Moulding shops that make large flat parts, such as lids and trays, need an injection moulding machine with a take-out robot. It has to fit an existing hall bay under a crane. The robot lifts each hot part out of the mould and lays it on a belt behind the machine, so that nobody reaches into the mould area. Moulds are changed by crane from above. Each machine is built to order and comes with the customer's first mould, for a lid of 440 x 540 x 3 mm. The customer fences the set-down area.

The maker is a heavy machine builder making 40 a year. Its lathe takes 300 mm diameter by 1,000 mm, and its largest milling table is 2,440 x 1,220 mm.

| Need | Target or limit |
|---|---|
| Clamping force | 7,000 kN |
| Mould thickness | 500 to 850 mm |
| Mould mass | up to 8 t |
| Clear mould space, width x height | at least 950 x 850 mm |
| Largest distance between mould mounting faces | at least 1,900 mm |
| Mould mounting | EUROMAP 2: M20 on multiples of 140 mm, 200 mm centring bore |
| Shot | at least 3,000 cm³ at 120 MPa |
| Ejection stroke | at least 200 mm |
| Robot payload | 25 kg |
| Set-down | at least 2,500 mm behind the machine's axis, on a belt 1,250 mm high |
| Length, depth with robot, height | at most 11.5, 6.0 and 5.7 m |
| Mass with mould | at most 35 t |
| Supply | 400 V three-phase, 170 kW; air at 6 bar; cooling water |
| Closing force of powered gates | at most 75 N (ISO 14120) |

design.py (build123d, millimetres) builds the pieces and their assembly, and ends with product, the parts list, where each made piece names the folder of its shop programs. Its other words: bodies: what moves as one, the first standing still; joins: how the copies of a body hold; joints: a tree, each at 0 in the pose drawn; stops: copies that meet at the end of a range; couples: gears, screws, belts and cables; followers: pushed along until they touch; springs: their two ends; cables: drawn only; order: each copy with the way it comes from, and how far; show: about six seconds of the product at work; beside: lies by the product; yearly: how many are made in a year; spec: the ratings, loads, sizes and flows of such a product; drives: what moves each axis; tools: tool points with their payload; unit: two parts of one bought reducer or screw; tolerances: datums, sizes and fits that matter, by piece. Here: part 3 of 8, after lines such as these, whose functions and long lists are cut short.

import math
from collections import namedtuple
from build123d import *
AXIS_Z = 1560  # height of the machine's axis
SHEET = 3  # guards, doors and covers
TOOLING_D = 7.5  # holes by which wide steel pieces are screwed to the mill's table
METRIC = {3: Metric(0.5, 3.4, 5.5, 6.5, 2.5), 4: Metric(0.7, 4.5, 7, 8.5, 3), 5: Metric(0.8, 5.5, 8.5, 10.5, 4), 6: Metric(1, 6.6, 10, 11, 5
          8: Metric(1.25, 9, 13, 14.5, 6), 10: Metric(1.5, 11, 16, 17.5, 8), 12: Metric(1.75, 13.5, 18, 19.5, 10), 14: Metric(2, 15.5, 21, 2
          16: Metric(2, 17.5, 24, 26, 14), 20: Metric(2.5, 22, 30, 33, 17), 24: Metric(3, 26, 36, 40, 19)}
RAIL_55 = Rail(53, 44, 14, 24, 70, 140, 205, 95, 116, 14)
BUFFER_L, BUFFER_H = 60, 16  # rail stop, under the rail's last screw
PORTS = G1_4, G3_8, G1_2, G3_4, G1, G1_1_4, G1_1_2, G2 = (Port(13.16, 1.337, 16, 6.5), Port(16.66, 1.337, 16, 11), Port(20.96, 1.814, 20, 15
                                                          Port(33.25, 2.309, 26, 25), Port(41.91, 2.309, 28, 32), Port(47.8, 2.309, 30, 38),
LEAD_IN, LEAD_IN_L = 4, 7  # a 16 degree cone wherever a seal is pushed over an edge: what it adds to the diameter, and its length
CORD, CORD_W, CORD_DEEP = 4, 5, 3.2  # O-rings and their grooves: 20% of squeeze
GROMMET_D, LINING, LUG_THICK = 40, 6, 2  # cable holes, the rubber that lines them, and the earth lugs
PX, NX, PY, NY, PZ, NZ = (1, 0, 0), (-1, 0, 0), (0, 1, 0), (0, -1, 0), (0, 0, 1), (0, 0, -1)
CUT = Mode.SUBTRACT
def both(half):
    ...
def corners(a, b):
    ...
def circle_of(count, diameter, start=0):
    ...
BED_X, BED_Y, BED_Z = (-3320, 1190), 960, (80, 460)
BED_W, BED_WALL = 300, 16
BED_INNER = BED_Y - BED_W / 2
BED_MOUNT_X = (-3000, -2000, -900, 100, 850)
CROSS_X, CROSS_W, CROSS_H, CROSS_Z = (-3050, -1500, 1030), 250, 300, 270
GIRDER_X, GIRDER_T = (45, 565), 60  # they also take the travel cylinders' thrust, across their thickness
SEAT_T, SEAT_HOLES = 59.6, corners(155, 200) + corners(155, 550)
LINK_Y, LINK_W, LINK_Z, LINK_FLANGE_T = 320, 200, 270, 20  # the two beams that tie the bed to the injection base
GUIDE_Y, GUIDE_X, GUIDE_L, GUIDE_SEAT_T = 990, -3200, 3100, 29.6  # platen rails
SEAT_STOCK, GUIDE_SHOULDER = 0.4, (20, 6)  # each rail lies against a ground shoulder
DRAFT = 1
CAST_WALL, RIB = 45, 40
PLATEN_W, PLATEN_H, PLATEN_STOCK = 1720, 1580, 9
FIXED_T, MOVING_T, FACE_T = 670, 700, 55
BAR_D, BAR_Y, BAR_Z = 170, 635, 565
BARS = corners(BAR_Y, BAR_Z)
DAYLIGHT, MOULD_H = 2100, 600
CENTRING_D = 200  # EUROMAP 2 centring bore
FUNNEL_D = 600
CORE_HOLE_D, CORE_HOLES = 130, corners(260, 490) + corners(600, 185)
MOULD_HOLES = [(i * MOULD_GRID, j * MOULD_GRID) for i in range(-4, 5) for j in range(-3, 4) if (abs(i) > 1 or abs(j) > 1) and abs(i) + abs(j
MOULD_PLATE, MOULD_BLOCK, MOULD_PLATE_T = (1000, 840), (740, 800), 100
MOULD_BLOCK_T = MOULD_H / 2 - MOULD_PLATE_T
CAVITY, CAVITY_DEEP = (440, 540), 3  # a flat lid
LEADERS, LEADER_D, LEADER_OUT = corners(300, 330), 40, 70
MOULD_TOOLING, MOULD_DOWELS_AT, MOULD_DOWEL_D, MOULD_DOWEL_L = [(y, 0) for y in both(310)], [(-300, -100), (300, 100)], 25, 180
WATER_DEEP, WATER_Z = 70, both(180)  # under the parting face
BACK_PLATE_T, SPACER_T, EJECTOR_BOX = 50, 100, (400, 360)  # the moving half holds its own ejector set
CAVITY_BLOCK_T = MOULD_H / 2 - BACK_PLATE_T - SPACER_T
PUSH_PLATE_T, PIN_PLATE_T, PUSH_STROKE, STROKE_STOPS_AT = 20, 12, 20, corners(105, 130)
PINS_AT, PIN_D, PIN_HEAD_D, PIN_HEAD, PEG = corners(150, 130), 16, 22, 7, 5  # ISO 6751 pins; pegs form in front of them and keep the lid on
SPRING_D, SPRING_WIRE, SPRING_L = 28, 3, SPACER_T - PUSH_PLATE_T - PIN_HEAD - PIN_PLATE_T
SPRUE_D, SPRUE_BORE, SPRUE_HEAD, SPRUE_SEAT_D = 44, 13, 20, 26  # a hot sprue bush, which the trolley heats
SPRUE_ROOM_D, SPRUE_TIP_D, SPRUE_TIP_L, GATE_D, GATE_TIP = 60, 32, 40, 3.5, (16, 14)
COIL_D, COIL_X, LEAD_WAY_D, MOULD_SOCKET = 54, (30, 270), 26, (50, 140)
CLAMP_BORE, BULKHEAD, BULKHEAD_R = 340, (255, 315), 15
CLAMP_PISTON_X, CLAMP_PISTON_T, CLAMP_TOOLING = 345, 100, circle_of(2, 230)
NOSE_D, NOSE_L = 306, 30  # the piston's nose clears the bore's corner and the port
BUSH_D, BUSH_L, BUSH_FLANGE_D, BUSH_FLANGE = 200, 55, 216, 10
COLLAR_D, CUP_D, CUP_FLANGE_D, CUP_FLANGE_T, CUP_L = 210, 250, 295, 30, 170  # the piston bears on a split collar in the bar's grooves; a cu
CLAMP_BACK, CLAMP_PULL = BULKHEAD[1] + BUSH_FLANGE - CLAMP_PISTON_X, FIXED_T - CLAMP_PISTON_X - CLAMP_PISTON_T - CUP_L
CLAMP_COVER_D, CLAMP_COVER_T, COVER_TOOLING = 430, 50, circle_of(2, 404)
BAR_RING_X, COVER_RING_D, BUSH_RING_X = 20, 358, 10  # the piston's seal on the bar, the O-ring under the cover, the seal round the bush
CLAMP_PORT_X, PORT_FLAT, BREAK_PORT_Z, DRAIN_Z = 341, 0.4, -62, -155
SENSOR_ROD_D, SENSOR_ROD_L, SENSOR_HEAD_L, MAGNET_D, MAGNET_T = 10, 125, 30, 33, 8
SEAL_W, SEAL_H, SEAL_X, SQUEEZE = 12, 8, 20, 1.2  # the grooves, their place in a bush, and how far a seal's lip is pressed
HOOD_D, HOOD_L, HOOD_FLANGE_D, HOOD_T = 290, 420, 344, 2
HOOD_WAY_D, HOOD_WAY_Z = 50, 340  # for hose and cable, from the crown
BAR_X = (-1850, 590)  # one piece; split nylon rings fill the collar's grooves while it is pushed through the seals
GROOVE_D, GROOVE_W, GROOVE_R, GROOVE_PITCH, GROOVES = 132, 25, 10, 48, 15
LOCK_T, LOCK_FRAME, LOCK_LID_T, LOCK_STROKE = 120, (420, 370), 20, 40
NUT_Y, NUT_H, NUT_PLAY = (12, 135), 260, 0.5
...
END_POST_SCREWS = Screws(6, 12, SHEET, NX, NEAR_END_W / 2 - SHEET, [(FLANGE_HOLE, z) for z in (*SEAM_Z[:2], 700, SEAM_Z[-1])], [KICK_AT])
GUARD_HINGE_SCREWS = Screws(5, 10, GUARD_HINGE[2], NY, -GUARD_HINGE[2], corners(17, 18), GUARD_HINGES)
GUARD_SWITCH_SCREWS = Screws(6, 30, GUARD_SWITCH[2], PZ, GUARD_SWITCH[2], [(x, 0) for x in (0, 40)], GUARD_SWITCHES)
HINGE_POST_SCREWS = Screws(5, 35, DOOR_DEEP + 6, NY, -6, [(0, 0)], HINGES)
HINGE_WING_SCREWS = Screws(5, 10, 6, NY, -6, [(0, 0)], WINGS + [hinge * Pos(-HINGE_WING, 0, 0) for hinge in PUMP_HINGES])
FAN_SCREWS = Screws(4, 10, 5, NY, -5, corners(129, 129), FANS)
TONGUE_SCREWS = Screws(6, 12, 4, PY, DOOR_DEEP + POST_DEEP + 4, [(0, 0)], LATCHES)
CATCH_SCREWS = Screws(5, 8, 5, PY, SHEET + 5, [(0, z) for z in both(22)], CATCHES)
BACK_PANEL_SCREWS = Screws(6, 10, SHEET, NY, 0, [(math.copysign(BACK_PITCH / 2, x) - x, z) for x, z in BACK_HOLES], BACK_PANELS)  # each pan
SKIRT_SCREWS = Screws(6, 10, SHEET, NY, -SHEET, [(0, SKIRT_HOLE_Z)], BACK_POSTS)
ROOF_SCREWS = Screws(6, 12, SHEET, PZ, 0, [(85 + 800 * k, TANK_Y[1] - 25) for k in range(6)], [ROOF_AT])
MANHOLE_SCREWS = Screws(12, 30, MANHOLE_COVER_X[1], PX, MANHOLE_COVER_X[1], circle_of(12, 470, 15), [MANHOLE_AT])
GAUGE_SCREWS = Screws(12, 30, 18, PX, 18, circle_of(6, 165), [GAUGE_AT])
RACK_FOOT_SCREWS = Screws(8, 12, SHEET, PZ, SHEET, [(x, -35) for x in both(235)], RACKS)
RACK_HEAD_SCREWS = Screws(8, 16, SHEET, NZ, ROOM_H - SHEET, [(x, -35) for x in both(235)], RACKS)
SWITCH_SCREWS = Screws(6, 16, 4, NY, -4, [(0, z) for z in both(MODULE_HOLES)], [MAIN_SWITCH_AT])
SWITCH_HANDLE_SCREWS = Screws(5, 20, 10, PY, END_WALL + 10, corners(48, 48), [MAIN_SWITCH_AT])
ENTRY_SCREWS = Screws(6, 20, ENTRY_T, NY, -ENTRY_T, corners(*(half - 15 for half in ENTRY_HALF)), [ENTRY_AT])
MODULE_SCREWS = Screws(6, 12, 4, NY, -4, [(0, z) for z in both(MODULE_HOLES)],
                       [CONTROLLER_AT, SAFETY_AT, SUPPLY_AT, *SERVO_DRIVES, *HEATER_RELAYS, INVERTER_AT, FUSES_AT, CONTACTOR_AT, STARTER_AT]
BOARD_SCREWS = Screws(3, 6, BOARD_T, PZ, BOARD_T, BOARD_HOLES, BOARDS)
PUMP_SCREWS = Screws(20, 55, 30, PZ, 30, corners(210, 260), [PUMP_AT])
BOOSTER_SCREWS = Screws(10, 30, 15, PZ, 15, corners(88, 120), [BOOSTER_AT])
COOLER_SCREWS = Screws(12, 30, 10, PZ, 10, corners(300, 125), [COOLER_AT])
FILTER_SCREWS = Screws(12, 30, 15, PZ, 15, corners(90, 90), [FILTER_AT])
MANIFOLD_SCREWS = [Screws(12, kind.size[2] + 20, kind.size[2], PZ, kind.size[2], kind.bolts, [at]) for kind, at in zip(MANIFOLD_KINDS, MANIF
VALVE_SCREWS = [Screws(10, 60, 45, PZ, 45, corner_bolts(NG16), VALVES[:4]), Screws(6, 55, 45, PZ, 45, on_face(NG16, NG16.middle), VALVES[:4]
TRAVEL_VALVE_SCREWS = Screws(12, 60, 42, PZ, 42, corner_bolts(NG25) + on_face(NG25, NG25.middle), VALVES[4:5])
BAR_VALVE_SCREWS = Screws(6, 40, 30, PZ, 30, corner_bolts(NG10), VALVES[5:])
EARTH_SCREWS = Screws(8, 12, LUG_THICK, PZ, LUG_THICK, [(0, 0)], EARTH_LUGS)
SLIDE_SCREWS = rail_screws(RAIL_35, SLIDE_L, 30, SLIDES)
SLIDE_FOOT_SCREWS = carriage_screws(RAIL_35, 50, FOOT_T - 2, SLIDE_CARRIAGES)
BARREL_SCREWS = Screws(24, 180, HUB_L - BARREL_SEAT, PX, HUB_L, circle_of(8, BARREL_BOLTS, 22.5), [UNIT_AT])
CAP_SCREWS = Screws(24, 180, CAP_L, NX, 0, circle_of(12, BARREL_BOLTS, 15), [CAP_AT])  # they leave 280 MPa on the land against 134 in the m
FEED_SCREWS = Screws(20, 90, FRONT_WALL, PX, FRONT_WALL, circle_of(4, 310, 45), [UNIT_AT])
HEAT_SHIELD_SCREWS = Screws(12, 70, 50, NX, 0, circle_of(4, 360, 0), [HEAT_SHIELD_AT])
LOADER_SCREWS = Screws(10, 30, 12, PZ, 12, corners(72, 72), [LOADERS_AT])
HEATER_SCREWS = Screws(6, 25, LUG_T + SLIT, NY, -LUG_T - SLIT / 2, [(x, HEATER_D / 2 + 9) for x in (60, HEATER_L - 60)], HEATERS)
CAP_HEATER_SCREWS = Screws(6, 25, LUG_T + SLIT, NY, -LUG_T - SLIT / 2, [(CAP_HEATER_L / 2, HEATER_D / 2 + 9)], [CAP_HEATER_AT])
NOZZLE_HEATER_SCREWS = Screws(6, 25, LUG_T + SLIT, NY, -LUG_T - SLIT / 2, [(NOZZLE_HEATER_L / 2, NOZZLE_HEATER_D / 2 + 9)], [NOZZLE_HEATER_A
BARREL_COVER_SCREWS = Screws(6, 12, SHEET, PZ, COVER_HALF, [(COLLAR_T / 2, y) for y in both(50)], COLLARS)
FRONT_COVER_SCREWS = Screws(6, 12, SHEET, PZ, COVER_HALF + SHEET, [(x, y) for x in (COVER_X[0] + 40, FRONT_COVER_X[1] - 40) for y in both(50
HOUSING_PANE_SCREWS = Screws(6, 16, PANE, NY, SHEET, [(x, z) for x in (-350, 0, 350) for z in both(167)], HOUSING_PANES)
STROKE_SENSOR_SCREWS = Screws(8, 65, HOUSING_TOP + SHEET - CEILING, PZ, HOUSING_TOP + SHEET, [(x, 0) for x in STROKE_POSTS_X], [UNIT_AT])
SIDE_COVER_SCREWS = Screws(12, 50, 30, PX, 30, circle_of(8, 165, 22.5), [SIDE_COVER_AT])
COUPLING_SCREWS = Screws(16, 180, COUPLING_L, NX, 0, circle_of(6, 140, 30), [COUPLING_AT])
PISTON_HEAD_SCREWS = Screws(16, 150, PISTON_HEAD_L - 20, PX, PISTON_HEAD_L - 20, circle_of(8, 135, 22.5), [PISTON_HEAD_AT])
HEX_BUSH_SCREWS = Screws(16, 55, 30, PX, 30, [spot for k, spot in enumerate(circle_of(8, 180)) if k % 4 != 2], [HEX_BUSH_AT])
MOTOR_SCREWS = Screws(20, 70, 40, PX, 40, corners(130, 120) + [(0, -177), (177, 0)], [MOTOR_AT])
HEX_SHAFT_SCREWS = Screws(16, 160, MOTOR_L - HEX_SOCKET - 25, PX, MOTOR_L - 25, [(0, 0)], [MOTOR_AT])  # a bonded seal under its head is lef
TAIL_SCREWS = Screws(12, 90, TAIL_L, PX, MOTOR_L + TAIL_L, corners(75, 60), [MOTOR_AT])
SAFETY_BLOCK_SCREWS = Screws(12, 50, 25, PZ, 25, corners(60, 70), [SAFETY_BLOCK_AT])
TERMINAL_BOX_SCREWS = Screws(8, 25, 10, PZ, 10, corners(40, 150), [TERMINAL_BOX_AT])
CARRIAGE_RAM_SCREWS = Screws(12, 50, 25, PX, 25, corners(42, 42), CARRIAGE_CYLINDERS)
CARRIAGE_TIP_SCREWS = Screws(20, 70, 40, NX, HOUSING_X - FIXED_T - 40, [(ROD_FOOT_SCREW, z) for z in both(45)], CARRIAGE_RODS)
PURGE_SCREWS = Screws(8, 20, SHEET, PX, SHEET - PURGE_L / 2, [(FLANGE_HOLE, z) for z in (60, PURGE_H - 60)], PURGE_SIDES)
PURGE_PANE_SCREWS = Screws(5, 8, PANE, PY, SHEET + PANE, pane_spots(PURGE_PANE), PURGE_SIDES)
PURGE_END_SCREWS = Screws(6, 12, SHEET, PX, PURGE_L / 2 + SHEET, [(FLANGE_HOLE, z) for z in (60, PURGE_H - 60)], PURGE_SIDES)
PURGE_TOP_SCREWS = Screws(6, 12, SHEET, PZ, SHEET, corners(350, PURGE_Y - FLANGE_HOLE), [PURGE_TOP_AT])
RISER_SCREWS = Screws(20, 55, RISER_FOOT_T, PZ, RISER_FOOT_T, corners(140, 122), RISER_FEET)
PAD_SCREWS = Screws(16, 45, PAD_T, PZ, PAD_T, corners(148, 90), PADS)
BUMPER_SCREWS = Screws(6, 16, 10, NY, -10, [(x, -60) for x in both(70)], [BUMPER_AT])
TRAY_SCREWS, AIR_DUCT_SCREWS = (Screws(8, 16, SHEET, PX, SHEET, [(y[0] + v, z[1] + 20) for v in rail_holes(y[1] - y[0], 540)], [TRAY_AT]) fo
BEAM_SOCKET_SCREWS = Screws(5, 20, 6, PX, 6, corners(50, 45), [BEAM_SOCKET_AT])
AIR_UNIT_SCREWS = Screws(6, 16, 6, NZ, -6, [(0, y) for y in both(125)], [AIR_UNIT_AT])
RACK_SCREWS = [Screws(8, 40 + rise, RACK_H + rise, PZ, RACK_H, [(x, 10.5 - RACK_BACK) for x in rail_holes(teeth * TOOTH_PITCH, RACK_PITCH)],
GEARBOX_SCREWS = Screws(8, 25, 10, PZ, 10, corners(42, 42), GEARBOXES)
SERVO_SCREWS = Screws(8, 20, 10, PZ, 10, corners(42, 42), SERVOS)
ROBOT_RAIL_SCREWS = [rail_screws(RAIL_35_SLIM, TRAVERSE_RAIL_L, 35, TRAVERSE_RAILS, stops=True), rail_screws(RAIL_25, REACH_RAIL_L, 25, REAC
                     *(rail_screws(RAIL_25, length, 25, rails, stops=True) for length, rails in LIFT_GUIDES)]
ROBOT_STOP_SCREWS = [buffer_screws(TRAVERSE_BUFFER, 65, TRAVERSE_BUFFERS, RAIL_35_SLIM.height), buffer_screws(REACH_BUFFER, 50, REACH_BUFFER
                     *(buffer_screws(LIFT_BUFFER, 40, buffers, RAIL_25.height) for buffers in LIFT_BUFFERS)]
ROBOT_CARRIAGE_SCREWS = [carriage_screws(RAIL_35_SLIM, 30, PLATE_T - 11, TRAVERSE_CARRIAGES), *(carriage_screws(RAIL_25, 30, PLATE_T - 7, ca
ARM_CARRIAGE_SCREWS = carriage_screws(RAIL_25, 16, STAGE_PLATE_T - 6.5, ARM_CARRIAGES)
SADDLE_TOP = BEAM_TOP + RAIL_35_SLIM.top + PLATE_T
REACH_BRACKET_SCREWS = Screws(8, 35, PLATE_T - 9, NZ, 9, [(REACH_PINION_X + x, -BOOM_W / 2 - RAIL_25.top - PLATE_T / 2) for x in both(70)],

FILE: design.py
CHAIN_MAST_AT = Pos(640, ARM_Y - 250, SADDLE_TOP)
CHAIN_MAST_SCREWS = Screws(8, 20, 5, PZ, 5, [(x, -55) for x in both(40)], [CHAIN_MAST_AT])
BOOM_AT = Pos(BOOM_X[0], ARM_Y, BOOM_Z + BOOM_H / 2)
BOOM_CORNERS = corners(BOOM_W / 2 - 14, BOOM_H / 2 - 14)
HEAD_PLATE_AT = Pos(BOOM_X[0] - PLATE_T, ARM_Y, 0)
HEAD_PLATE_SCREWS = Screws(10, 45, PLATE_T - 11, NX, 11 - PLATE_T, BOOM_CORNERS, [BOOM_AT])
BOOM_CAP_AT = BOOM_AT * Pos(BOOM_X[1] - BOOM_X[0], 0, 0)
BOOM_CAP_SCREWS = Screws(10, 30, BOOM_CAP_T, PX, BOOM_CAP_T, BOOM_CORNERS, [BOOM_CAP_AT])
BOOM_BUMPER_AT = BOOM_CAP_AT * Pos(BOOM_CAP_T, 0, -50)
BOOM_BUMPER_SCREWS = Screws(6, 25, 13, PX, 13, [(y, 0) for y in both(40)], [BOOM_BUMPER_AT])
MAST_AT = Pos(MAST_X - MAST_DEEP / 2, ARM_Y, MAST_Z[0])
MAST_CAP_AT = MAST_AT * Pos(0, 0, MAST_Z[1] - MAST_Z[0])
MAST_CAP_SCREWS = Screws(6, 16, SHEET, PZ, SHEET, corners(MAST_DEEP / 2 - 14, BOOM_W / 2 - 14), [MAST_CAP_AT])
STAGE_PLATE_AT = Pos(MAST_X - MAST_DEEP - STAGE_PLATE_T, ARM_Y, sum(STAGE_CARRIAGE_Z) / 2)
STAGE_PLATE_SCREWS = Screws(8, 30, STAGE_PLATE_T, NX, 0, [(y, z) for y in both(GAUGE) for z in (-110, 0, 110)], [STAGE_PLATE_AT])
PULLEYS = [frame((MAST_X - MAST_DEEP / 2, ARM_Y - BOOM_W / 2, z), NY) for z in PULLEY_Z]
PULLEY_SCREWS = Screws(16, 65, BELT_Y + PULLEY_W / 2 + 6, PX, BELT_Y + PULLEY_W / 2 + 6, [(0, 0)], PULLEYS)
ARM_AT = Pos(ARM_X, ARM_Y, ARM_Z[0])
ARM_CORNERS = corners(ARM_W / 2 - 11, ARM_W / 2 - 11)
ARM_CAP_AT = ARM_AT * Pos(0, 0, ARM_Z[1] - ARM_Z[0])
ARM_CAP_SCREWS = Screws(6, 16, SHEET, PZ, SHEET, ARM_CORNERS, [ARM_CAP_AT])
BELT_PLANE = ARM_Y - BOOM_W / 2 - BELT_Y
BELT_R = (PULLEY_D + BELT_T) / 2
HEAD_CLAMP_AT = Pos(MAST_X - MAST_DEEP / 2 + BELT_R + TENSIONER_T / 2, BELT_PLANE, HEAD_Z[1] - 25)
HEAD_CLAMP_SCREWS = Screws(8, 45, PLATE_T, PX, BOOM_X[0], [(BELT_PLANE + 5, HEAD_Z[1] - 25 + z) for z in both(12)])
ARM_CLAMP_AT = Pos(MAST_X - MAST_DEEP / 2 - BELT_R - TENSIONER_T / 2, BELT_PLANE, ARM_Z[1] - 165)
ARM_CLAMP_SCREWS = Screws(10, 30, 15, NY, ARM_Y - ARM_W / 2 - 15, [(ARM_X + x, ARM_CLAMP_AT.position.Z + z) for x, z in corners(36, 17)])
TENSIONERS = [HEAD_CLAMP_AT * Rot(0, 0, 180), ARM_CLAMP_AT]
TENSIONER_SCREWS = Screws(6, 20, TENSIONER_T, PX, TENSIONER_T, corners(7, 12), TENSIONERS)
ARM_GROMMETS = [ARM_AT * Pos(-ARM_W / 2, 0, 90), frame((ARM_X, ARM_Y + ARM_W / 2, ARM_WAY_Z), NY)]
CHAIN_ANCHORS = [Pos(BOOM_X[0], ARM_Y, HEAD_Z[1]), Pos(ARM_X + ARM_W / 2, ARM_Y, ARM_ANCHOR_Z)]
ANCHOR_SCREWS = Screws(6, 20, ANCHOR_T, PX, ANCHOR_T, [(ARM_W / 2 - 11, z - ANCHOR_H / 2) for z in both(14)], CHAIN_ANCHORS)
CHAIN_WHEEL_AT = frame(((BOOM_X[0] + ARM_X + ARM_W / 2 + ANCHOR_T) / 2, ARM_Y, CHAIN_WHEEL_Z), PY)
CHAIN_WHEEL_SCREWS = Screws(16, 180, CHAIN_WHEEL_Y[1] + 3 - BOOM_W / 2, PX, CHAIN_WHEEL_Y[1] + 3, [(0, 0)], [CHAIN_WHEEL_AT])
BEACON_AT = BOOM_AT * frame((200, BOOM_W / 2 - 14, BOOM_H / 2), PZ, NX)
WRIST_PLATE_AT = ARM_AT * Pos(0, 0, -WRIST_PLATE_T)

WRIST_PLATE_SCREWS = Screws(8, 25, WRIST_PLATE_T - 8.5, NZ, 8.5, ARM_CORNERS, [WRIST_PLATE_AT])
WRIST_AT = ARM_AT * Pos(0, 0, -WRIST_DROP)
WRIST_SCREWS = Screws(8, 25, 12, NZ, -12, corners(32, 100), [WRIST_PLATE_AT])
CHEEKS = [WRIST_AT * Pos(0, y, 0) for y in (-CHEEK_Y - CHEEK_T, CHEEK_Y)]
CHEEK_SCREWS = Screws(8, 25, CHEEK_T, PY, CHEEK_Y + CHEEK_T, circle_of(4, 48, 45), [WRIST_AT * turn for turn in SIDES])
GRIPPER_AT = WRIST_AT * Pos(GRIPPER_X, 0, 0)
GRIPPER_SCREWS = Screws(6, 25, GRIPPER_T, PX, GRIPPER_T, [(y, z) for y in both(CHEEK_Y + CHEEK_T / 2) for z in (-200, -120)], [GRIPPER_AT])
GRIPPER_WINGS = [GRIPPER_AT * Pos(0, y, 0) for y in both(WING_Y)]
GRIPPER_BARS = [GRIPPER_AT * Pos(0, 0, z) for z in GRIPPER_BARS_Z]
GRIPPER_BAR_SCREWS = Screws(6, 30, BAR, NX, -BAR, [(s * y, 0) for s in (-1, 1) for y in (190, WING_Y)], GRIPPER_BARS)
SPRUE_BAR_AT = GRIPPER_AT * Pos(0, 0, GRIPPER_Z[0] - 130)
HANGER_SCREWS = Screws(6, 30, BAR, NX, -BAR, [(0, 0), (0, 150)], [SPRUE_BAR_AT])
SUCTION_CUPS, WING_CUPS = ([GRIPPER_AT * Pos(0, y, z) for y, z in cup.spots] for cup in (LID_CUP, WING_CUP))
VENTURIS = [GRIPPER_AT * Pos(0, y, VENTURI_Z) for y in both(50)]
VENTURI_SCREWS = Screws(5, 55, VENTURI[0], NX, -VENTURI[0], [(y, 0) for y in both(30)], VENTURIS)

# ---- Trolley
TROLLEY_AT = Pos(*TROLLEY_XY, 0)
TROLLEY_TOP = CASTOR_H + TROLLEY_PLATE_T
CASTORS = [TROLLEY_AT * Pos(x, y, 0) for x, y in CASTORS_AT]
CABINET_ENDS = [TROLLEY_AT * turn * frame((CABINET[0] / 2, 0, TROLLEY_TOP), PY) for turn in SIDES]
CABINET_END_SCREWS = Screws(6, 10, SHEET, PZ, SHEET, [(x, FLANGE_HOLE) for x in both(90)], CABINET_ENDS)
CABINET_SHELLS = [TROLLEY_AT * turn for turn in SIDES]
CABINET_SCREWS = Screws(5, 8, SHEET, NY, -CABINET[1] / 2, [(x, z) for x in both(CABINET[0] / 2 - FLANGE_HOLE) for z in (CABINET_Z[0] + 40, CABINET_Z[1] - 60)], CABINET_SHELLS)
ISOLATOR_AT, SOCKETS_AT = (CABINET_ENDS[0] * Pos(x, 0, z - TROLLEY_TOP) for x, z in ((-45, 675), (20, 425)))
ISOLATOR_SCREWS = Screws(4, 10, SHEET, PY, SHEET, [(0, z) for z in both(30)], [ISOLATOR_AT])
SOCKET_SCREWS = Screws(4, 10, SHEET, PY, SHEET, [(x, 0) for x in both(65)], [SOCKETS_AT])
TROLLEY_GROMMETS = [TROLLEY_AT * Pos(-CABINET[0] / 2, y, z) for y, z in TROLLEY_WAYS]
STAND_AT = TROLLEY_AT * Pos(-30, 0, CABINET_Z[1])
STAND_SCREWS = Screws(6, 12, SHEET, PZ, SHEET, [(x, 50) for x in both(45)], [STAND_AT])
TROLLEY_SCREEN_AT = STAND_AT * Pos(0, 0, 60) * Rot(-SCREEN_TILT, 0, 0) * Pos(0, 0, SCREEN_RISE - 60)
TROLLEY_SCREEN_SCREWS = Screws(5, 10, SHEET, PY, SHEET, corners(50, 50), [TROLLEY_SCREEN_AT])  # VESA 100


# ==== Pieces

# ---- Standard parts

def make_screw(d, length):
    size = METRIC[d]
    with BuildPart() as screw:
        rod("Z", size.head, (0, d))
        rod("Z", d, (-length, 0))
        with BuildSketch(Plane.XY.offset(d)):
            RegularPolygon(size.key / 2, 6, major_radius=False)
        extrude(amount=-0.55 * d, mode=CUT)
    return screw.part


def rail_section(rail, play=0):
    w, waist, h = rail.width / 2 + play, 0.36 * rail.width + play, rail.height
    half = [(w, 0), (w, 0.45 * h), (waist, 0.58 * h), (waist, 0.68 * h), (w, 0.8 * h), (w, h + play)]
    return half + [(-y, z) for y, z in half[::-1]]


def make_rail(rail, length, buffer=None):
    more = (buffer.holes[1], length - buffer.holes[1]) if buffer else ()
    spots = [(x, 0) for x in (*rail_holes(length), *more)]
    with BuildPart() as bar:
        prism("X", rail_section(rail), (0, length))
        bore("Z", METRIC[rail.screw].hole, (0, rail.grip), spots)
        bore("Z", METRIC[rail.screw].sink, (rail.grip, rail.height), spots)
    return bar.part


def carriage_threads(rail):
    deep = 1.5 * rail.thread
    return [thread(rail.thread, (x, y, rail.top), (x, y, rail.top - deep)) for x, y in corners(rail.along / 2, rail.across / 2)]


def make_carriage(rail):
    with BuildPart() as carriage:
        block(both(0.36 * rail.long), both(rail.wide / 2), (0.15 * rail.top, rail.top))
        block(both(rail.long / 2), both(rail.width), (0.15 * rail.top, 0.95 * rail.top))  # end caps and wipers
        prism("X", rail_section(rail, 0.05), both(rail.long), CUT)
        bore("Z", rail.thread, (rail.top - 1.5 * rail.thread, rail.top), corners(rail.along / 2, rail.across / 2))
    return carriage.part


def make_rail_stop():
    with BuildPart() as stop:
        prism("Z", oblong(both(BUFFER_L / 2), both(16), 3), (0, BUFFER_H))
        bore("Z", METRIC[6].hole, (0, BUFFER_H))
        bore("Z", METRIC[6].sink, (BUFFER_H / 2, BUFFER_H))
    return stop.part


def make_buffer(size):
    spots = [(x, 0) for x in size.holes]
    with BuildPart() as buffer:
        prism("Z", oblong((0, size.long), both(size.wide / 2), 4), (0, size.high))
        rod("X", size.plunger, (size.long, size.long + size.out), [(y, size.high / 2) for y in both(size.side)])
        bore("Z", METRIC[size.screw].hole, (0, size.high), spots)
        bore("Z", METRIC[size.screw].sink, (size.high - size.sink, size.high), spots)
    return buffer.part


def make_mount(length, width, height, reach):
    """Wedge mount: the spindle at -X raises the top, which bears the load with its whole face. The stud only keeps it in place."""
    with BuildPart() as mount:
        prism("Z", oblong(both(length / 2), both(width / 2), 10), (0, height))
        rod("Z", 20, (0, height + reach))
        with BuildSketch(across("X", -length / 2)):
            with Locations((0, height / 2)):
                RegularPolygon(9.5, 6, major_radius=False)
        extrude(amount=-30)
    return mount.part


def make_foot():
    """Levelling foot: a pad, a spindle with its hexagon, and a lock nut under what it carries."""
    height = GUARD_Z[0] - OUTRIGGER_T
    with BuildPart() as foot:
        rod("Z", 100, (0, 16))
        chamfer(foot.edges().sort_by(Axis.Z)[-1], 10)
        rod("Z", 16, (0, GUARD_Z[0]))
        for z in (16, height - 10):
            with BuildSketch(across("Z", z)):
                RegularPolygon(12, 6, major_radius=False)
            extrude(amount=10)
    return foot.part


def make_ring(inside, outside, width):
    """A ring of plain section, along X from 0."""
    with BuildPart() as ring:
        turned([(0, inside), (width, inside), (width, outside), (0, outside)])
    return ring.part


def make_o_ring(outside):
    """About X, from its middle."""
    with BuildPart() as ring:
        Torus((outside - CORD) / 2, CORD / 2, rotation=(0, 90, 0))
    return ring.part


def make_static_seal(bore_d):
    """A profile ring for an O-ring's groove; it can't roll or twist when its piece is pushed into the bore."""
    with BuildPart() as seal:
        turned(oblong(both(CORD_W / 2), (bore_d - 2 * CORD_DEEP, bore_d + 2 * (CORD - CORD_DEEP)), 1))
    return seal.part


def make_grommet(wall):
    """For a hole in a wall that starts at x = 0."""
    with BuildPart() as grommet:
        turned(oblong((-3, wall + 3), (GROMMET_D - 2 * LINING, GROMMET_D + 4)))
        turned(oblong((0, wall), (GROMMET_D, 2 * GROMMET_D)), CUT)
    return grommet.part


def make_earth_lug():
    with BuildPart() as lug:
        prism("Z", oblong((-10, 25), both(10), 6), (0, LUG_THICK))
        block((15, 35), both(6), (0, 12))
        bore("Z", METRIC[8].hole, (0, LUG_THICK))
    return lug.part


def make_dowel(d, length):
    with BuildPart() as pin:
        rod("Z", d + 0.04, (0, length))
        chamfer(pin.edges().filter_by(GeomType.CIRCLE), 2)
    return pin.part


def make_sheet(width, height, thickness, radius=0):
    """A flat plate across Z, about its middle."""
    with BuildPart() as plate:
        prism("Z", oblong(both(width / 2), both(height / 2), radius), (0, thickness))
    return plate.part


def make_section(u, v, wall, length):
    """A length of hollow section along X."""
    with BuildPart() as section:
        tube("X", u, v, wall, (0, length))
    return section.part


# ---- Hydraulic cylinders, along X from the closed end

def ram_room(ram):
    """Cuts the bore, in which the piston has just its stroke, and the rod's way out."""
    start = (ram.body - ram.stroke) / 3
    bore("X", ram.bore, (start, 2 * start + ram.stroke))
    bore("X", ram.rod + 0.1, (2 * start + ram.stroke, ram.body))


def ram_rod(ram, out):
    """Piston and rod, `out` from drawn in."""
    start = (ram.body - ram.stroke) / 3 + out
    rod("X", ram.bore - 0.1, (start, start + (ram.body - ram.stroke) / 3))
    rod("X", ram.rod, (start, ram.body + ram.out + out))


def make_travel_cylinder():
    with BuildPart() as cylinder:
        rod("X", TRAVEL_RAM.outside, (0, TRAVEL_RAM.body))
        prism("X", oblong(both(100), both(100), 15), (TRAVEL_FLANGE - 40, TRAVEL_FLANGE))
        rod("X", 48, (-70, 0))  # head of the magnetostrictive transducer
        ram_room(TRAVEL_RAM)
        drill(TRAVEL_CYLINDERS[0], TRAVEL_SCREWS)
    return cylinder.part


def make_travel_rod():
    with BuildPart() as piston:
        ram_rod(TRAVEL_RAM, TRAVEL_RAM.stroke)
        tap(TRAVEL_CYLINDERS[0], TRAVEL_TIP_SCREWS)
    return piston.part


def make_lock_cylinder():
    with BuildPart() as cylinder:
        prism("X", oblong(both(LOCK_RAM.outside / 2), both(LOCK_RAM.outside / 2), 5), (0, LOCK_RAM.body))
        ram_room(LOCK_RAM)
        drill(LOCK_RAMS[0], LOCK_RAM_SCREWS)
    return cylinder.part


def make_lock_rod():
    tip = LOCK_RAM.body + LOCK_RAM.out
    with BuildPart() as piston:
        ram_rod(LOCK_RAM, 0)
        rod("X", FLOAT_D, (tip - FLOAT_L, tip - 6))
        rod("X", 12, (tip, tip + 18))
    return piston.part


def make_ejector_cylinder():
    with BuildPart() as cylinder:
        rod("X", EJECTOR_RAM.bore + 16, (0, EJECTOR_RAM.body))
        for head in ((0, 45), (EJECTOR_RAM.body - 45, EJECTOR_RAM.body)):
            prism("X", oblong(both(EJECTOR_RAM.outside / 2), both(EJECTOR_RAM.outside / 2), 6), head)
        ram_room(EJECTOR_RAM)
        tap(EJECTOR_CYLINDERS[0], EJECTOR_RAM_SCREWS)
    return cylinder.part


def make_ejector_piston():
    with BuildPart() as piston:
        ram_rod(EJECTOR_RAM, 0)
        tap(EJECTOR_CYLINDERS[0], EJECTOR_TIP_SCREWS)
    return piston.part


# ---- Clamp bed

def make_bed_beam():
    height = BED_Z[1] - BED_Z[0]
    with BuildPart() as beam:
        tube("X", BED_W, height, BED_WALL, (0, BED_X[1] - BED_X[0]))
        bore("Z", 20, (-height / 2, 0), [(x - BED_X[0], 0) for x in BED_MOUNT_X])
    return beam.part


def make_girder():
    low = CROSS_Z - CROSS_H / 2
    with BuildPart() as girder:
        prism("X", [(-BED_INNER, low), (BED_INNER, low), (BED_INNER, low + CROSS_H), (660, SEAT_Z), (-660, SEAT_Z), (-BED_INNER, low + CROSS_H)], (0, GIRDER_T))
        bore("X", 240, (0, GIRDER_T), [(y, 400) for y in (-400, 0, 400)])  # ways for hoses and cables
    return girder.part


def make_platen_seat(stock=0):
    with BuildPart() as seat:
        prism("Z", oblong(both(FIXED_T / 2), both(700), 20), (0, SEAT_T + stock))
        bore("Z", METRIC[24].hole, (0, SEAT_T + stock), SEAT_HOLES)
    return seat.part


def make_link_flange():
    with BuildPart() as flange:
        prism("X", oblong(both(175), both(120), 15), (0, LINK_FLANGE_T))
        drill(LINK_FLANGES[0], LINK_SCREWS)
    return flange.part


def make_guide_seat():
    with BuildPart() as seat:
        block((0, GUIDE_L), both(50), (0, GUIDE_SEAT_T))
        block((0, GUIDE_L), (RAIL_55.width / 2, 50), (0, GUIDE_SEAT_T + SEAT_STOCK))
        bore("Z", RAIL_55.screw, (0, GUIDE_SEAT_T), [(x, 0) for x in rail_holes(GUIDE_L)])
    return seat.part


def make_rail_shoulder():
    (width, height), side, foot = GUIDE_SHOULDER, RAIL_55.width / 2, GUIDE_SEAT_T + SEAT_STOCK
    with BuildPart() as shoulder:
        block((0, GUIDE_L), (side, side + width - SEAT_STOCK), (foot, foot + height))
    return shoulder.part


# ---- Fixed platen: a cored box with a funnel for the nozzle and a clamp cylinder in each corner

def fixed_outline(inset=0):
    return oblong(both(PLATEN_W / 2 - inset), both(PLATEN_H / 2 + PLATEN_STOCK - inset), PLATEN_W / 2 - BAR_Y - inset)


def fixed_platen_block(stock=0):
    """The outside as cast, with stock on both faces."""
    with BuildPart() as body:
        drafted("X", fixed_outline(), FIXED_T / 2, (-stock, FIXED_T + stock))
    return body.part


def diagonal_ribs(span):
    slope = math.degrees(math.atan2(BAR_Z, BAR_Y))
    for angle in (slope, -slope):
        with Locations(Pos(sum(span) / 2, 0, 0) * Rot(angle, 0, 0)):
            Box(span[1] - span[0], 2 * math.hypot(BAR_Y, BAR_Z), RIB, mode=CUT)


def fixed_platen_chambers(prints=0):
    """The four chambers between the ribs, with their core holes and side windows."""
    span = (FACE_T, FIXED_T - CAST_WALL)
    with BuildPart() as room:
        prism("X", fixed_outline(CAST_WALL + 3), span)
        bore("X", CLAMP_BORE + 2 * RIB, span, BARS)
        diagonal_ribs(span)
        turned([(FACE_T, 0), (FACE_T, CENTRING_D + 2 * CAST_WALL + 20), (FIXED_T, FUNNEL_D + 2 * CAST_WALL), (FIXED_T, 0)], CUT)
        rod("X", CORE_HOLE_D, (span[1] - 5, FIXED_T + prints), CORE_HOLES)
        for side in (-1, 1):
            prism("Y", oblong((200, 470), both(200), 50), (side * 780, side * (PLATEN_W / 2 + prints)))
    return room.part


def funnel(stock=0, prints=0):
    with BuildPart() as room:
        turned([(-prints, 0), (-prints, CENTRING_D - stock), (FACE_T, CENTRING_D - stock), (FACE_T, CENTRING_D + 20), (FIXED_T, FUNNEL_D),
                (FIXED_T + prints + 1, FUNNEL_D), (FIXED_T + prints + 1, 0)])
    return room.part


def cylinder_line(stock=0):
    """From the bush's seat in the bulkhead to the cylinder's mouth, with stock on its diameters."""
    seat, liner, floor = BUSH_D - stock, CLAMP_BORE - stock, BULKHEAD[1] + stock / 2
    return [(BULKHEAD[0], seat), (floor - LEAD_IN_L, seat), (floor, seat + LEAD_IN), (floor, liner, BULKHEAD_R - stock / 2), (FIXED_T - LEAD_IN_L, liner), (FIXED_T, liner + LEAD_IN)]


def clamp_bore(stock=0, prints=0):
    seat, end = BUSH_D - stock, FIXED_T + prints + 1
    with BuildPart() as room:
        turned([(-prints, 0), (-prints, seat), (FACE_T, seat), (FACE_T, CLAMP_BORE - 14), (FACE_T + 10, CLAMP_BORE + 6), (BULKHEAD[0] - 10, CLAMP_BORE + 6), (BULKHEAD[0], CLAMP_BORE - 14),
                *cylinder_line(stock), (end, CLAMP_BORE - stock + LEAD_IN), (end, 0)])
    return room.part

def make_fixed_platen():
    with BuildPart() as platen:
        add(fixed_platen_block())
        block((0, FIXED_T), both(PLATEN_W / 2 - PORT_FLAT), both(PLATEN_H / 2), Mode.INTERSECT)  # top and foot are flat, and a strip on each side for the ports
        add([fixed_platen_chambers(), funnel()], mode=CUT)
        with Locations(*((0, y, z) for y, z in BARS)):
            add(clamp_bore(), mode=CUT)
        for side in (-1, 1):  # oil to the pistons' ring faces
            port("Y", G3_4, (side * (PLATEN_W / 2 - PORT_FLAT), side * BAR_Y), [(CLAMP_PORT_X, z) for z in both(BAR_Z)], through=True)
        bore("X", 11, (0, FACE_T + 10), [(y, z + DRAIN_Z) for y, z in BARS])  # oil that passes a rod seal shows here, and builds no pressure
        bore("X", 20, (0, 40), MOULD_HOLES)
        tap(FIXED_AT, SEAT_SCREWS, COVER_SCREWS, BODY_BRACKET_SCREWS, RISER_SCREWS, PURGE_SCREWS, CARRIAGE_TIP_SCREWS, PARTITION_SCREWS)
    return platen.part


def make_seal(inside, outside):
    """A U-cup that holds the oil on its +X side."""
    middle = (inside + outside) / 2
    with BuildPart() as seal:
        add(make_ring(inside, outside, SEAL_W))
        turned(oblong((4, SEAL_W), (middle - 4, middle + 4)), CUT)
    return seal.part


def make_bar_bush():
    length, lip = BUSH_L, BAR_D + 2 * SEAL_H
    with BuildPart() as bush:
        turned([(-BUSH_FLANGE, BAR_D + 2), (-BUSH_FLANGE, BUSH_FLANGE_D), (0, BUSH_FLANGE_D), (0, BUSH_D + 0.08), (length - 2, BUSH_D + 0.08), (length, BUSH_D - 2),
                (length, BAR_D + 0.2), (-BUSH_FLANGE + 1, BAR_D + 0.2)])  # the press takes 0.08 of that play
        ring_groove(BUSH_D - 2 * CORD_DEEP, BUSH_RING_X)
        bore("X", lip, (SEAL_X, SEAL_X + SEAL_W))
    return bush.part


def bar_groove(start):
    """The half section of one groove, with its root radii."""
    end = start + GROOVE_W
    return [(start, BAR_D + 2), (start, GROOVE_D, GROOVE_R), (end, GROOVE_D, GROOVE_R), (end, BAR_D + 2)]


def bar_ends():
    """The half sections of the lead-ins for the locks and for the seals."""
    return [(BAR_X[0], BAR_D - LEAD_IN), (BAR_X[0] + LEAD_IN_L, BAR_D)], [(BAR_X[1] - LEAD_IN_L, BAR_D), (BAR_X[1], BAR_D - LEAD_IN)]


def make_tie_bar():
    nose, collar_end = bar_ends()
    with BuildPart() as bar:
        turned([(BAR_X[0], 0), *nose, *collar_end, (BAR_X[1], 0)])
        for start, count in ((LOCK_GROOVES_X, GROOVES), (COLLAR_GROOVES_X, 3)):
            for k in range(count):
                turned(bar_groove(start + k * GROOVE_PITCH), CUT)
        drilled("X", SENSOR_ROD_D + 3, (BAR_X[1], FIXED_T - SENSOR_ROD_L - CLAMP_PULL - 5))
        tap(BAR_AXES[0], MAGNET_SCREWS)
    return bar.part


def make_clamp_piston():
    with BuildPart() as piston:
        turned([(0, BAR_D + 0.1), (0, NOSE_D), (NOSE_L, NOSE_D), (NOSE_L, CLAMP_BORE - 0.2), (CLAMP_PISTON_T, CLAMP_BORE - 0.2), (CLAMP_PISTON_T, BAR_D + 0.1)])
        turned(oblong((CLAMP_SEAL_X, CLAMP_SEAL_X + SEAL_W), (CLAMP_BORE - 2 * SEAL_H, CLAMP_BORE)), CUT)
        bore("X", BAR_D + 2 * CORD_DEEP, (BAR_RING_X, BAR_RING_X + CORD_W))
        tap(CLAMP_PISTONS[0], CUP_SCREWS)
        bore("X", TOOLING_D, (0, CLAMP_PISTON_T), CLAMP_TOOLING)
    return piston.part


def lock_teeth():
    for k in range(2):
        bore("X", BAR_D + 3, (NUT_TOOTH + k * GROOVE_PITCH, (k + 1) * GROOVE_PITCH))


def collar_blank(thickness=LOCK_T - 2 * NUT_PLAY):
    with BuildPart() as half:
        add(make_ring(TOOTH_TIP_D, COLLAR_D - 1, thickness))
        block((0, thickness), (-COLLAR_D, 2), both(COLLAR_D), CUT)
    return half.part


def make_collar_half():
    with BuildPart() as half:
        add(collar_blank())
        lock_teeth()
    return half.part


def make_collar_cup():
    """Its floor bears on the bar's end, so that its screws draw piston and collar against the grooves' flanks. Its rim stops on the cover."""
    floor, way = BAR_X[1] - CLAMP_PISTON_X - CLAMP_PISTON_T, MAGNET_D + 17
    with BuildPart() as cup:
        turned([(0, COLLAR_D + LEAD_IN), (0, CUP_FLANGE_D), (CUP_FLANGE_T, CUP_FLANGE_D), (CUP_FLANGE_T, CUP_D), (CUP_L, CUP_D), (CUP_L, BAR_D), (CUP_L - 4, BAR_D), (CUP_L - 4, way),
                (floor, way), (floor, COLLAR_D), (LEAD_IN_L, COLLAR_D)])
        drill(COLLAR_CUPS[0], CUP_SCREWS)
    return cup.part


def make_bar_magnet():
    with BuildPart() as magnet:
        add(make_ring(SENSOR_ROD_D + 3.5, MAGNET_D, MAGNET_T))
        drill(BAR_MAGNETS[0], MAGNET_SCREWS)
    return magnet.part


def make_clamp_cover():
    with BuildPart() as cover:
        rod("X", CLAMP_COVER_D, (0, CLAMP_COVER_T))
        drill(CLAMP_COVERS[3], COVER_SCREWS)
        tap(CLAMP_COVERS[3], HOOD_SCREWS)
        face_groove(COVER_RING_D, 0)
        bore("X", 20, (0, CLAMP_COVER_T))  # for the stroke transducer
        port("X", G3_8, (CLAMP_COVER_T, 0), [(0, BREAK_PORT_Z)], through=True)  # oil to break the mould open
        bore("X", TOOLING_D, (0, CLAMP_COVER_T), COVER_TOOLING)
    return cover.part


def make_bar_sensor():
    with BuildPart() as sensor:
        rod("X", 20, (-20, 0))
        rod("X", 48, (0, SENSOR_HEAD_L))
        rod("X", SENSOR_ROD_D, (-CLAMP_COVER_T - SENSOR_ROD_L, 0))
    return sensor.part


def fitting_thread(size):
    return thread(size.d, (0, 0, 0), (-0.6 * size.deep, 0, 0), True, size.pitch)


def make_fitting(size, length, way=True, coil=0):
    """A plug, sensor or line valve that is screwed into a port, along X from the port's face; a solenoid may stand on it."""
    flats = round(1.2 * size.d + 1)
    with BuildPart() as fitting:
        rod("X", size.d, (-0.6 * size.deep, 0))
        hexagon(flats, (0, length))
        if coil:
            rod("Z", 0.8 * flats, (0, coil), [(length / 2, 0)])
        if way:
            bore("X", size.way, (-size.deep, length))
    return fitting.part


def hood_mandrel():
    """The inside of the hood as (radius, depth), with the radii of its crown and its flange."""
    return [(0, 0), (HOOD_D / 2 - HOOD_T, 0, 70), (HOOD_D / 2 - HOOD_T, HOOD_L - HOOD_T, 10), (HOOD_FLANGE_D / 2, HOOD_L - HOOD_T)]


def make_transducer_hood():
    (_, _), (r, _, crown), (_, depth, neck), (rim, _) = hood_mandrel()
    with BuildPart() as hood:
        section = hood_mandrel() + [(rim, depth - HOOD_T), (r + HOOD_T, depth - HOOD_T, neck - HOOD_T), (r + HOOD_T, -HOOD_T, crown + HOOD_T), (0, -HOOD_T)]
        revolve(Plane.XZ * outline(section), Axis.Z)
        drill(HOOD_AT, HOOD_SCREWS)
        bore("Y", HOOD_WAY_D, (0, HOOD_D), [(0, HOOD_WAY_Z)])
    return hood.part


# ---- Moving platen: a cored box with a pocket for the ejector, wider at the foot where the shoes bear

def moving_outline(inset=0):
    side, skirt, top = PLATEN_W / 2 - inset, SKIRT_Y + PLATEN_STOCK - inset, PLATEN_H / 2 + PLATEN_STOCK - inset
    drop = inset / 4  # the shoulders over the skirts are cored thinner than the walls that feed them
    half = [(skirt, -top, 70 - inset), (skirt, -470 - drop, 70 - inset), (side, -360 - drop, 40 + inset), (side, top, 130 - inset)]
    return half + [(-y, z, r) for y, z, r in half[::-1]]


def moving_platen_block(stock=0):
    with BuildPart() as body:
        drafted("X", moving_outline(), -MOVING_T / 2, (-MOVING_T - stock, stock))
    return body.part


def moving_platen_chambers(prints=0):
    span = (CAST_WALL - MOVING_T, -FACE_T)
    with BuildPart() as room:
        prism("X", moving_outline(CAST_WALL + 3), span)
        bore("X", BUSH_D + 2 * RIB, span, BARS)
        diagonal_ribs(span)
        prism("X", oblong(both(POCKET[0] / 2 + RIB), both(POCKET[1] / 2 + RIB), 70), span, CUT)
        rod("X", CORE_HOLE_D, (-MOVING_T - prints, span[0] + 5), MOVING_CORE_HOLES)
        for side in (-1, 1):
            prism("Y", oblong((-480, -220), (-230, 230), 50), (side * 780, side * (PLATEN_W / 2 + prints)))
    return room.part


def moving_platen_passages(prints=0):
    """The ejector's pocket, the centring bore, and the bars' ways, which the bars don't touch."""
    with BuildPart() as room:
        prism("X", oblong(both(POCKET[0] / 2), both(POCKET[1] / 2), 30), (-MOVING_T - prints, -FACE_T))
        rod("X", CENTRING_D - 2 * prints, (-FACE_T, prints))
        rod("X", BUSH_D - 10, (-MOVING_T - prints, prints), BARS)
    return room.part


def make_moving_platen():
    with BuildPart() as platen:
        add(moving_platen_block())
        block((-MOVING_T, 0), both(SKIRT_Y), (-PLATEN_H, PLATEN_H / 2), Mode.INTERSECT)  # top and skirts are flat
        add([moving_platen_chambers(), moving_platen_passages()], mode=CUT)
        bore("X", 20, (-40, 0), MOULD_HOLES)
        drilled("X", EJECTOR_GUIDE_D + 0.5, (-FACE_T, 15 - FACE_T), EJECTOR_GUIDES)
        for side in (-1, 1):
            bore("Y", DOWEL_D, (side * (SKIRT_Y - CAST_WALL), side * SKIRT_Y), [(x - MOVING_T / 2, SHOE_Z + z - AXIS_Z) for x, z in SHOE_DOWELS_AT])
        tap(MOVING_AT, SHOE_SCREWS, LOCK_SCREWS, YOKE_SCREWS, ROD_BRACKET_SCREWS, LOCK_HOOD_SCREWS)
    return platen.part


def shoe_casting(stock=0):
    """Arched foot, flexing neck, tapered rib, a web with two windows, and two arches that meet in the pad."""
    end, post, pad, top = SHOE_L / 2, SHOE_L / 2 - 45, SHOE_PAD / 2, SHOE_PAD_Z[1]
    sole = SHOE_CARRIAGE - RAIL_55.long / 2
    mirrored = lambda half: half + [(-p[0], *p[1:]) for p in half[::-1] if p[0]]
    with BuildPart() as shoe:
        foot = mirrored([(0, SHOE_RISE, 1800), (sole, -SOLE_STOCK), (end, -SOLE_STOCK), (end, SHOE_FOOT - 4, 15), (sole, SHOE_FOOT), (0, SHOE_RISE + SHOE_FOOT, 1800)])
        drafted("Y", foot, 0, both(SHOE_W / 2))
        drafted("Y", mirrored([(0, SHOE_RISE + 25), (sole, 25), (post, 25), (post, SHOE_RIB_Z[0] + 10)]), 0, both(SHOE_NECK / 2))
        drafted("Y", mirrored([(post - 1, SHOE_RIB_Z[0] + 2), (post - 1, 345, 20), (380, 455, 900), (pad - 10, top - 12)]), 0, both(SHOE_WEB / 2))
        for s in (-1, 1):
            drafted("Y", [(s * (pad - 20), top - 2), (s * 385, 465, 900), (s * (post + 2), 355, 15), (s * (post + 2), 300, 15), (s * 370, 405, 850), (s * (pad - 20), top - 65)], 0, both(SHOE_ARCH / 2))
        drafted("Y", oblong(both(pad), (SHOE_RIB_Z[1] - 10, top), 12), 0, both(SHOE_PAD_T / 2 + stock))
        for s in (-1, 1):  # windows, which narrow toward the parting
            window = across("Y", 0) * outline([(s * (pad + 25), SHOE_PAD_Z[0], 20), (s * 405, SHOE_PAD_Z[0], 20), (s * 405, 360, 20), (s * (pad + 25), 430, 20)])
            extrude(window, SHOE_WEB, taper=-DRAFT, both=True, mode=CUT)
        add(shoe_rib())
    return shoe.part


def shoe_rib():
    lens = [(-540, 0), (-300, -SHOE_RIB_W / 2, 300), (300, -SHOE_RIB_W / 2, 300), (540, 0), (300, SHOE_RIB_W / 2, 300), (-300, SHOE_RIB_W / 2, 300)]
    with BuildPart() as rib:
        drafted("Y", oblong(both(560), SHOE_RIB_Z), 0, both(SHOE_RIB_W))
        prism("Z", lens, (0, SHOE_PAD_Z[1]), Mode.INTERSECT)
    return rib.part


def shoe_blank(stock=0):
    with BuildPart() as shoe:
        add(shoe_casting(stock))
        block(both(SHOE_L), both(SHOE_W), (-stock, 2 * SHOE_PAD_Z[1]), Mode.INTERSECT)
        for x, y in SHOE_SEATS:
            block(x, y, (SHOE_SEAT_Z + stock, SHOE_FOOT + 10), CUT)
    return shoe.part


def make_guide_shoe():
    with BuildPart() as shoe:
        add(shoe_blank())
        drill(SHOES[0], SHOE_SCREWS, SHOE_FOOT_SCREWS)
        bore("Y", DOWEL_D, both(SHOE_PAD_T / 2), SHOE_DOWELS_AT)
        bore("Z", 16, (SHOE_PAD_Z[1] - 32, SHOE_PAD_Z[1]), [(x, 0) for x in (-100, 0, 100)])  # for lifting and setting
    return shoe.part


def make_lock_frame():
    with BuildPart() as lock:
        prism("X", oblong(both(LOCK_FRAME[0] / 2), both(LOCK_FRAME[1] / 2), 50), (0, LOCK_T))
        prism("X", oblong(both(NUT_Y[1] + LOCK_STROKE + 3), both(NUT_H / 2), 8), (0, LOCK_T), CUT)
        bore("Y", FLOAT_D + 4, both(LOCK_FRAME[0]), [(LOCK_T / 2, 0)])
        drill(LOCK_FRAMES[0], LOCK_SCREWS)
        tap(LOCK_FRAMES[0], LOCK_RAM_SCREWS)
    return lock.part


def make_lock_lid():
    with BuildPart() as lid:
        prism("X", oblong(both(LOCK_FRAME[0] / 2), both(LOCK_FRAME[1] / 2), 50), (0, LOCK_LID_T))
        bore("X", BUSH_D - 10, (0, LOCK_LID_T))
        drill(LOCK_LIDS[0], LOCK_SCREWS)
    return lid.part


def lock_blank(thickness=LOCK_T - 2 * NUT_PLAY):
    with BuildPart() as half:
        prism("X", oblong(NUT_Y, both(NUT_H / 2 - NUT_PLAY), 10), (0, thickness))
        bore("X", TOOTH_TIP_D, (0, LOCK_T))
    return half.part


def make_lock_half():
    with BuildPart() as half:
        add(lock_blank())
        lock_teeth()
        bore("Y", 12, (NUT_Y[1] - 26, NUT_Y[1]), [(LOCK_T / 2 - NUT_PLAY, 0)])
    return half.part


def make_ejector_yoke():
    with BuildPart() as yoke:
        prism("X", oblong(both(400), both(240), 30), (0, YOKE_T))
        bore("X", 120, (0, YOKE_T))  # hoses
        drill(YOKE_AT, YOKE_SCREWS, GUIDE_ROD_SCREWS, EJECTOR_RAM_SCREWS)
    return yoke.part


def make_ejector_plate():
    with BuildPart() as plate:
        prism("X", oblong(both(255), both(205), 30), (0, EJECTOR_T))
        bore("X", EJECTOR_GUIDE_D + 10, (0, EJECTOR_T), EJECTOR_GUIDES)
        bore("X", KNOCK_OUT_STUD.d, (0, EJECTOR_T))
        drill(EJECTOR_AT, EJECTOR_TIP_SCREWS)
    return plate.part


def make_ejector_bush():
    inside, outside = EJECTOR_GUIDE_D + 0.15, EJECTOR_GUIDE_D + 10.08
    with BuildPart() as bush:
        turned([(-6, inside), (-6, outside + 10), (0, outside + 10), (0, outside), (EJECTOR_T - 2, outside), (EJECTOR_T - 1, outside - 2), (EJECTOR_T - 1, inside)])
    return bush.part


def make_ejector_guide():
    with BuildPart() as guide:
        rod("X", EJECTOR_GUIDE_D, (0, MOVING_T - FACE_T + 12))
        tap(GUIDE_RODS[0], GUIDE_ROD_SCREWS)
    return guide.part


def make_knock_out_rod():
    with BuildPart() as knock_out:
        turned([(0, 0), (0, KNOCK_OUT_D - 4), (2, KNOCK_OUT_D), (KNOCK_OUT_L, KNOCK_OUT_D), *stud(KNOCK_OUT_STUD, KNOCK_OUT_L)])
        bore("Y", 13, both(KNOCK_OUT_D), [(25, 0)])  # for a pin key
    return knock_out.part


def travel_bracket():
    prism("X", [(685, 125, 20), (860, 125, 60), (TRAVEL_Y + 115, 225, 30), (TRAVEL_Y + 115, TRAVEL_Z + 115, 30), (885, TRAVEL_Z + 115, 20), (870, 372, 30), (685, 352, 20)], (0, TRAVEL_BRACKET_T))


def make_body_bracket():
    with BuildPart() as bracket:
        travel_bracket()
        bore("X", TRAVEL_RAM.outside + 4, (0, TRAVEL_BRACKET_T), [(TRAVEL_Y, TRAVEL_Z)])
        drill(BODY_BRACKETS[0], BODY_BRACKET_SCREWS)
        tap(BODY_BRACKETS[0], TRAVEL_SCREWS)
    return bracket.part


def make_rod_bracket():
    with BuildPart() as bracket:
        travel_bracket()
        drill(ROD_BRACKETS[0], ROD_BRACKET_SCREWS, TRAVEL_TIP_SCREWS)
    return bracket.part


def make_lock_hood():
    with BuildPart() as hood:
        folded("Y", LOCK_HOOD[::-1], both(LOCK_HOOD_W / 2))
        drill(MOVING_AT, LOCK_HOOD_SCREWS)
    return hood.part


def make_lock_cheek():
    (x0, z0), (x1, z1), (x2, _) = LOCK_HOOD[:3]
    under = SHEET * math.hypot(1, (z1 - z0) / (x1 - x0))
    with BuildPart() as cheek:
        prism("Y", [(x0 + 1, z0 - under), (x1, z1 - under), (x2 - 10, z1 - SHEET), (x2 - 10, 690, 20), (x0 + 1, 690, 10)], (0, SHEET))
    return cheek.part


# ---- Mould: each half along X from its platen

def mould_plate(k, thickness):
    prism("X", oblong(both(MOULD_PLATE[0] / 2), both(MOULD_PLATE[1] / 2), 25), (0, thickness))
    drill(MOULD_HALVES[k], MOULD_SCREWS[k])
    drill(MOULD_HALVES[k], MOULD_BLOCK_SCREWS[k], sink=22)
    bore("X", TOOLING_D, (0, thickness), MOULD_TOOLING)


def mould_block(k, thickness):
    side, top = (size / 2 for size in MOULD_BLOCK)
    prism("X", oblong(both(side), both(top), 25), (0, thickness))
    for y in both(side):
        port("Y", G1_1_4, (y, 0), [(thickness - WATER_DEEP, z) for z in WATER_Z], through=True)
    bore("Z", 24, (top - 50, top), [(40, 0)])  # for a lifting eye
    tap(MOULD_BLOCKS[k], MOULD_BLOCK_SCREWS[k])


def make_sprue_plate():
    with BuildPart() as plate:
        mould_plate(0, MOULD_PLATE_T)
        bore("X", SPRUE_ROOM_D, (0, MOULD_PLATE_T))
        tap(MOULD_HALVES[0], SPRUE_SCREWS)
    return plate.part


def make_ejector_side_plate():
    with BuildPart() as plate:
        mould_plate(1, BACK_PLATE_T)
        bore("X", SPRUE_ROOM_D, (0, BACK_PLATE_T))
        bore("X", MOULD_DOWEL_D, (0, BACK_PLATE_T), MOULD_DOWELS_AT)
        tap(MOVING_AT, LOCATING_RING_SCREWS)
    return plate.part


def locating_head():
    """The half section of a locating ring, with the spigot that centres it on its plate."""
    return [(0, CENTRING_D - 4.1), (4, CENTRING_D - 0.1), (SPRUE_HEAD, CENTRING_D - 0.1), (SPRUE_HEAD, SPRUE_ROOM_D - 0.06), (SPRUE_HEAD + 6, SPRUE_ROOM_D - 0.06)]


def make_locating_ring():
    with BuildPart() as ring:
        turned([(0, KNOCK_OUT_D + 4), *locating_head(), (SPRUE_HEAD + 6, KNOCK_OUT_D + 4)])
        drill(LOCATING_RING_AT, LOCATING_RING_SCREWS)
    return ring.part


def make_mould_spacer():
    with BuildPart() as spacer:
        prism("X", oblong(both(MOULD_BLOCK[0] / 2), both(MOULD_BLOCK[1] / 2), 25), (0, SPACER_T))
        prism("X", oblong(both(EJECTOR_BOX[0] / 2), both(EJECTOR_BOX[1] / 2), 25), (0, SPACER_T), CUT)
        bore("X", MOULD_DOWEL_D, (0, SPACER_T), MOULD_DOWELS_AT)
        drill(SPACER_AT, MOULD_BLOCK_SCREWS[1])
    return spacer.part


def make_ejector_set_plate(thickness, d, spots):
    with BuildPart() as plate:
        prism("X", oblong(both(EJECTOR_BOX[0] / 2 - 10), both(EJECTOR_BOX[1] / 2 - 10), 20), (0, thickness))
        bore("X", d, (0, thickness), spots)
    return plate.part


def make_push_plate():
    return make_ejector_set_plate(PUSH_PLATE_T, 16, STROKE_STOPS_AT)


def make_pin_plate():
    return make_ejector_set_plate(PIN_PLATE_T, METRIC[16].hole, PINS_AT + STROKE_STOPS_AT)


def make_ejector_pin():
    with BuildPart() as pin:
        rod("X", PIN_HEAD_D, (0, PIN_HEAD))
        rod("X", PIN_D - 0.04, (0, MOULD_H / 2 - CAVITY_DEEP - PEG - BACK_PLATE_T - PUSH_PLATE_T))
    return pin.part


def make_stroke_stop():
    """Its stud draws the pin plate down on the pins' heads."""
    with BuildPart() as stop:
        prism("Z", circle_of(6, 31), (0, SPRING_L - PUSH_STROKE))
        rod("Z", 16, (2 - PUSH_PLATE_T - PIN_HEAD - PIN_PLATE_T, 0))
    return stop.part


def make_return_spring():
    with BuildPart() as spring:
        rod("Z", SPRING_D, (0, SPRING_L))
        bore("Z", SPRING_D - 2 * SPRING_WIRE, (0, SPRING_L))
    return spring.part


def make_sprue_block():
    with BuildPart() as mould:
        mould_block(0, MOULD_BLOCK_T)
        drilled("X", SPRUE_ROOM_D, (0, MOULD_BLOCK_T - SPRUE_TIP_L + 5))  # air round the heater
        bore("X", SPRUE_TIP_D, (0, MOULD_BLOCK_T))
        bore("Y", LEAD_WAY_D, (0, MOULD_BLOCK[0] / 2), [(MOULD_SOCKET[0], 0)])  # the heater's leads
        bore("X", LEADER_D, (0, MOULD_BLOCK_T), LEADERS)
        tap(MOULD_BLOCKS[0], MOULD_SOCKET_SCREWS)
    return mould.part


def make_mould_socket():
    with BuildPart() as socket:
        prism("Y", oblong(both(40), both(60), 6), (-6, 0))
        prism("Y", oblong(both(40), both(40), 6), (-50, 0))
        drill(MOULD_SOCKET_AT, MOULD_SOCKET_SCREWS)
    return socket.part


def make_cavity_block():
    with BuildPart() as mould:
        mould_block(1, CAVITY_BLOCK_T)
        prism("X", oblong(both(CAVITY[0] / 2), both(CAVITY[1] / 2), 30), (CAVITY_BLOCK_T - CAVITY_DEEP, CAVITY_BLOCK_T), CUT)
        bore("X", PIN_D, (0, CAVITY_BLOCK_T), PINS_AT)
        bore("X", LEADER_D, (0, CAVITY_BLOCK_T), LEADERS)
        drilled("X", MOULD_DOWEL_D, (0, MOULD_DOWEL_L + 5 - BACK_PLATE_T - SPACER_T), MOULD_DOWELS_AT)
        bore("X", TOOLING_D, (0, CAVITY_BLOCK_T), MOULD_TOOLING)
    return mould.part
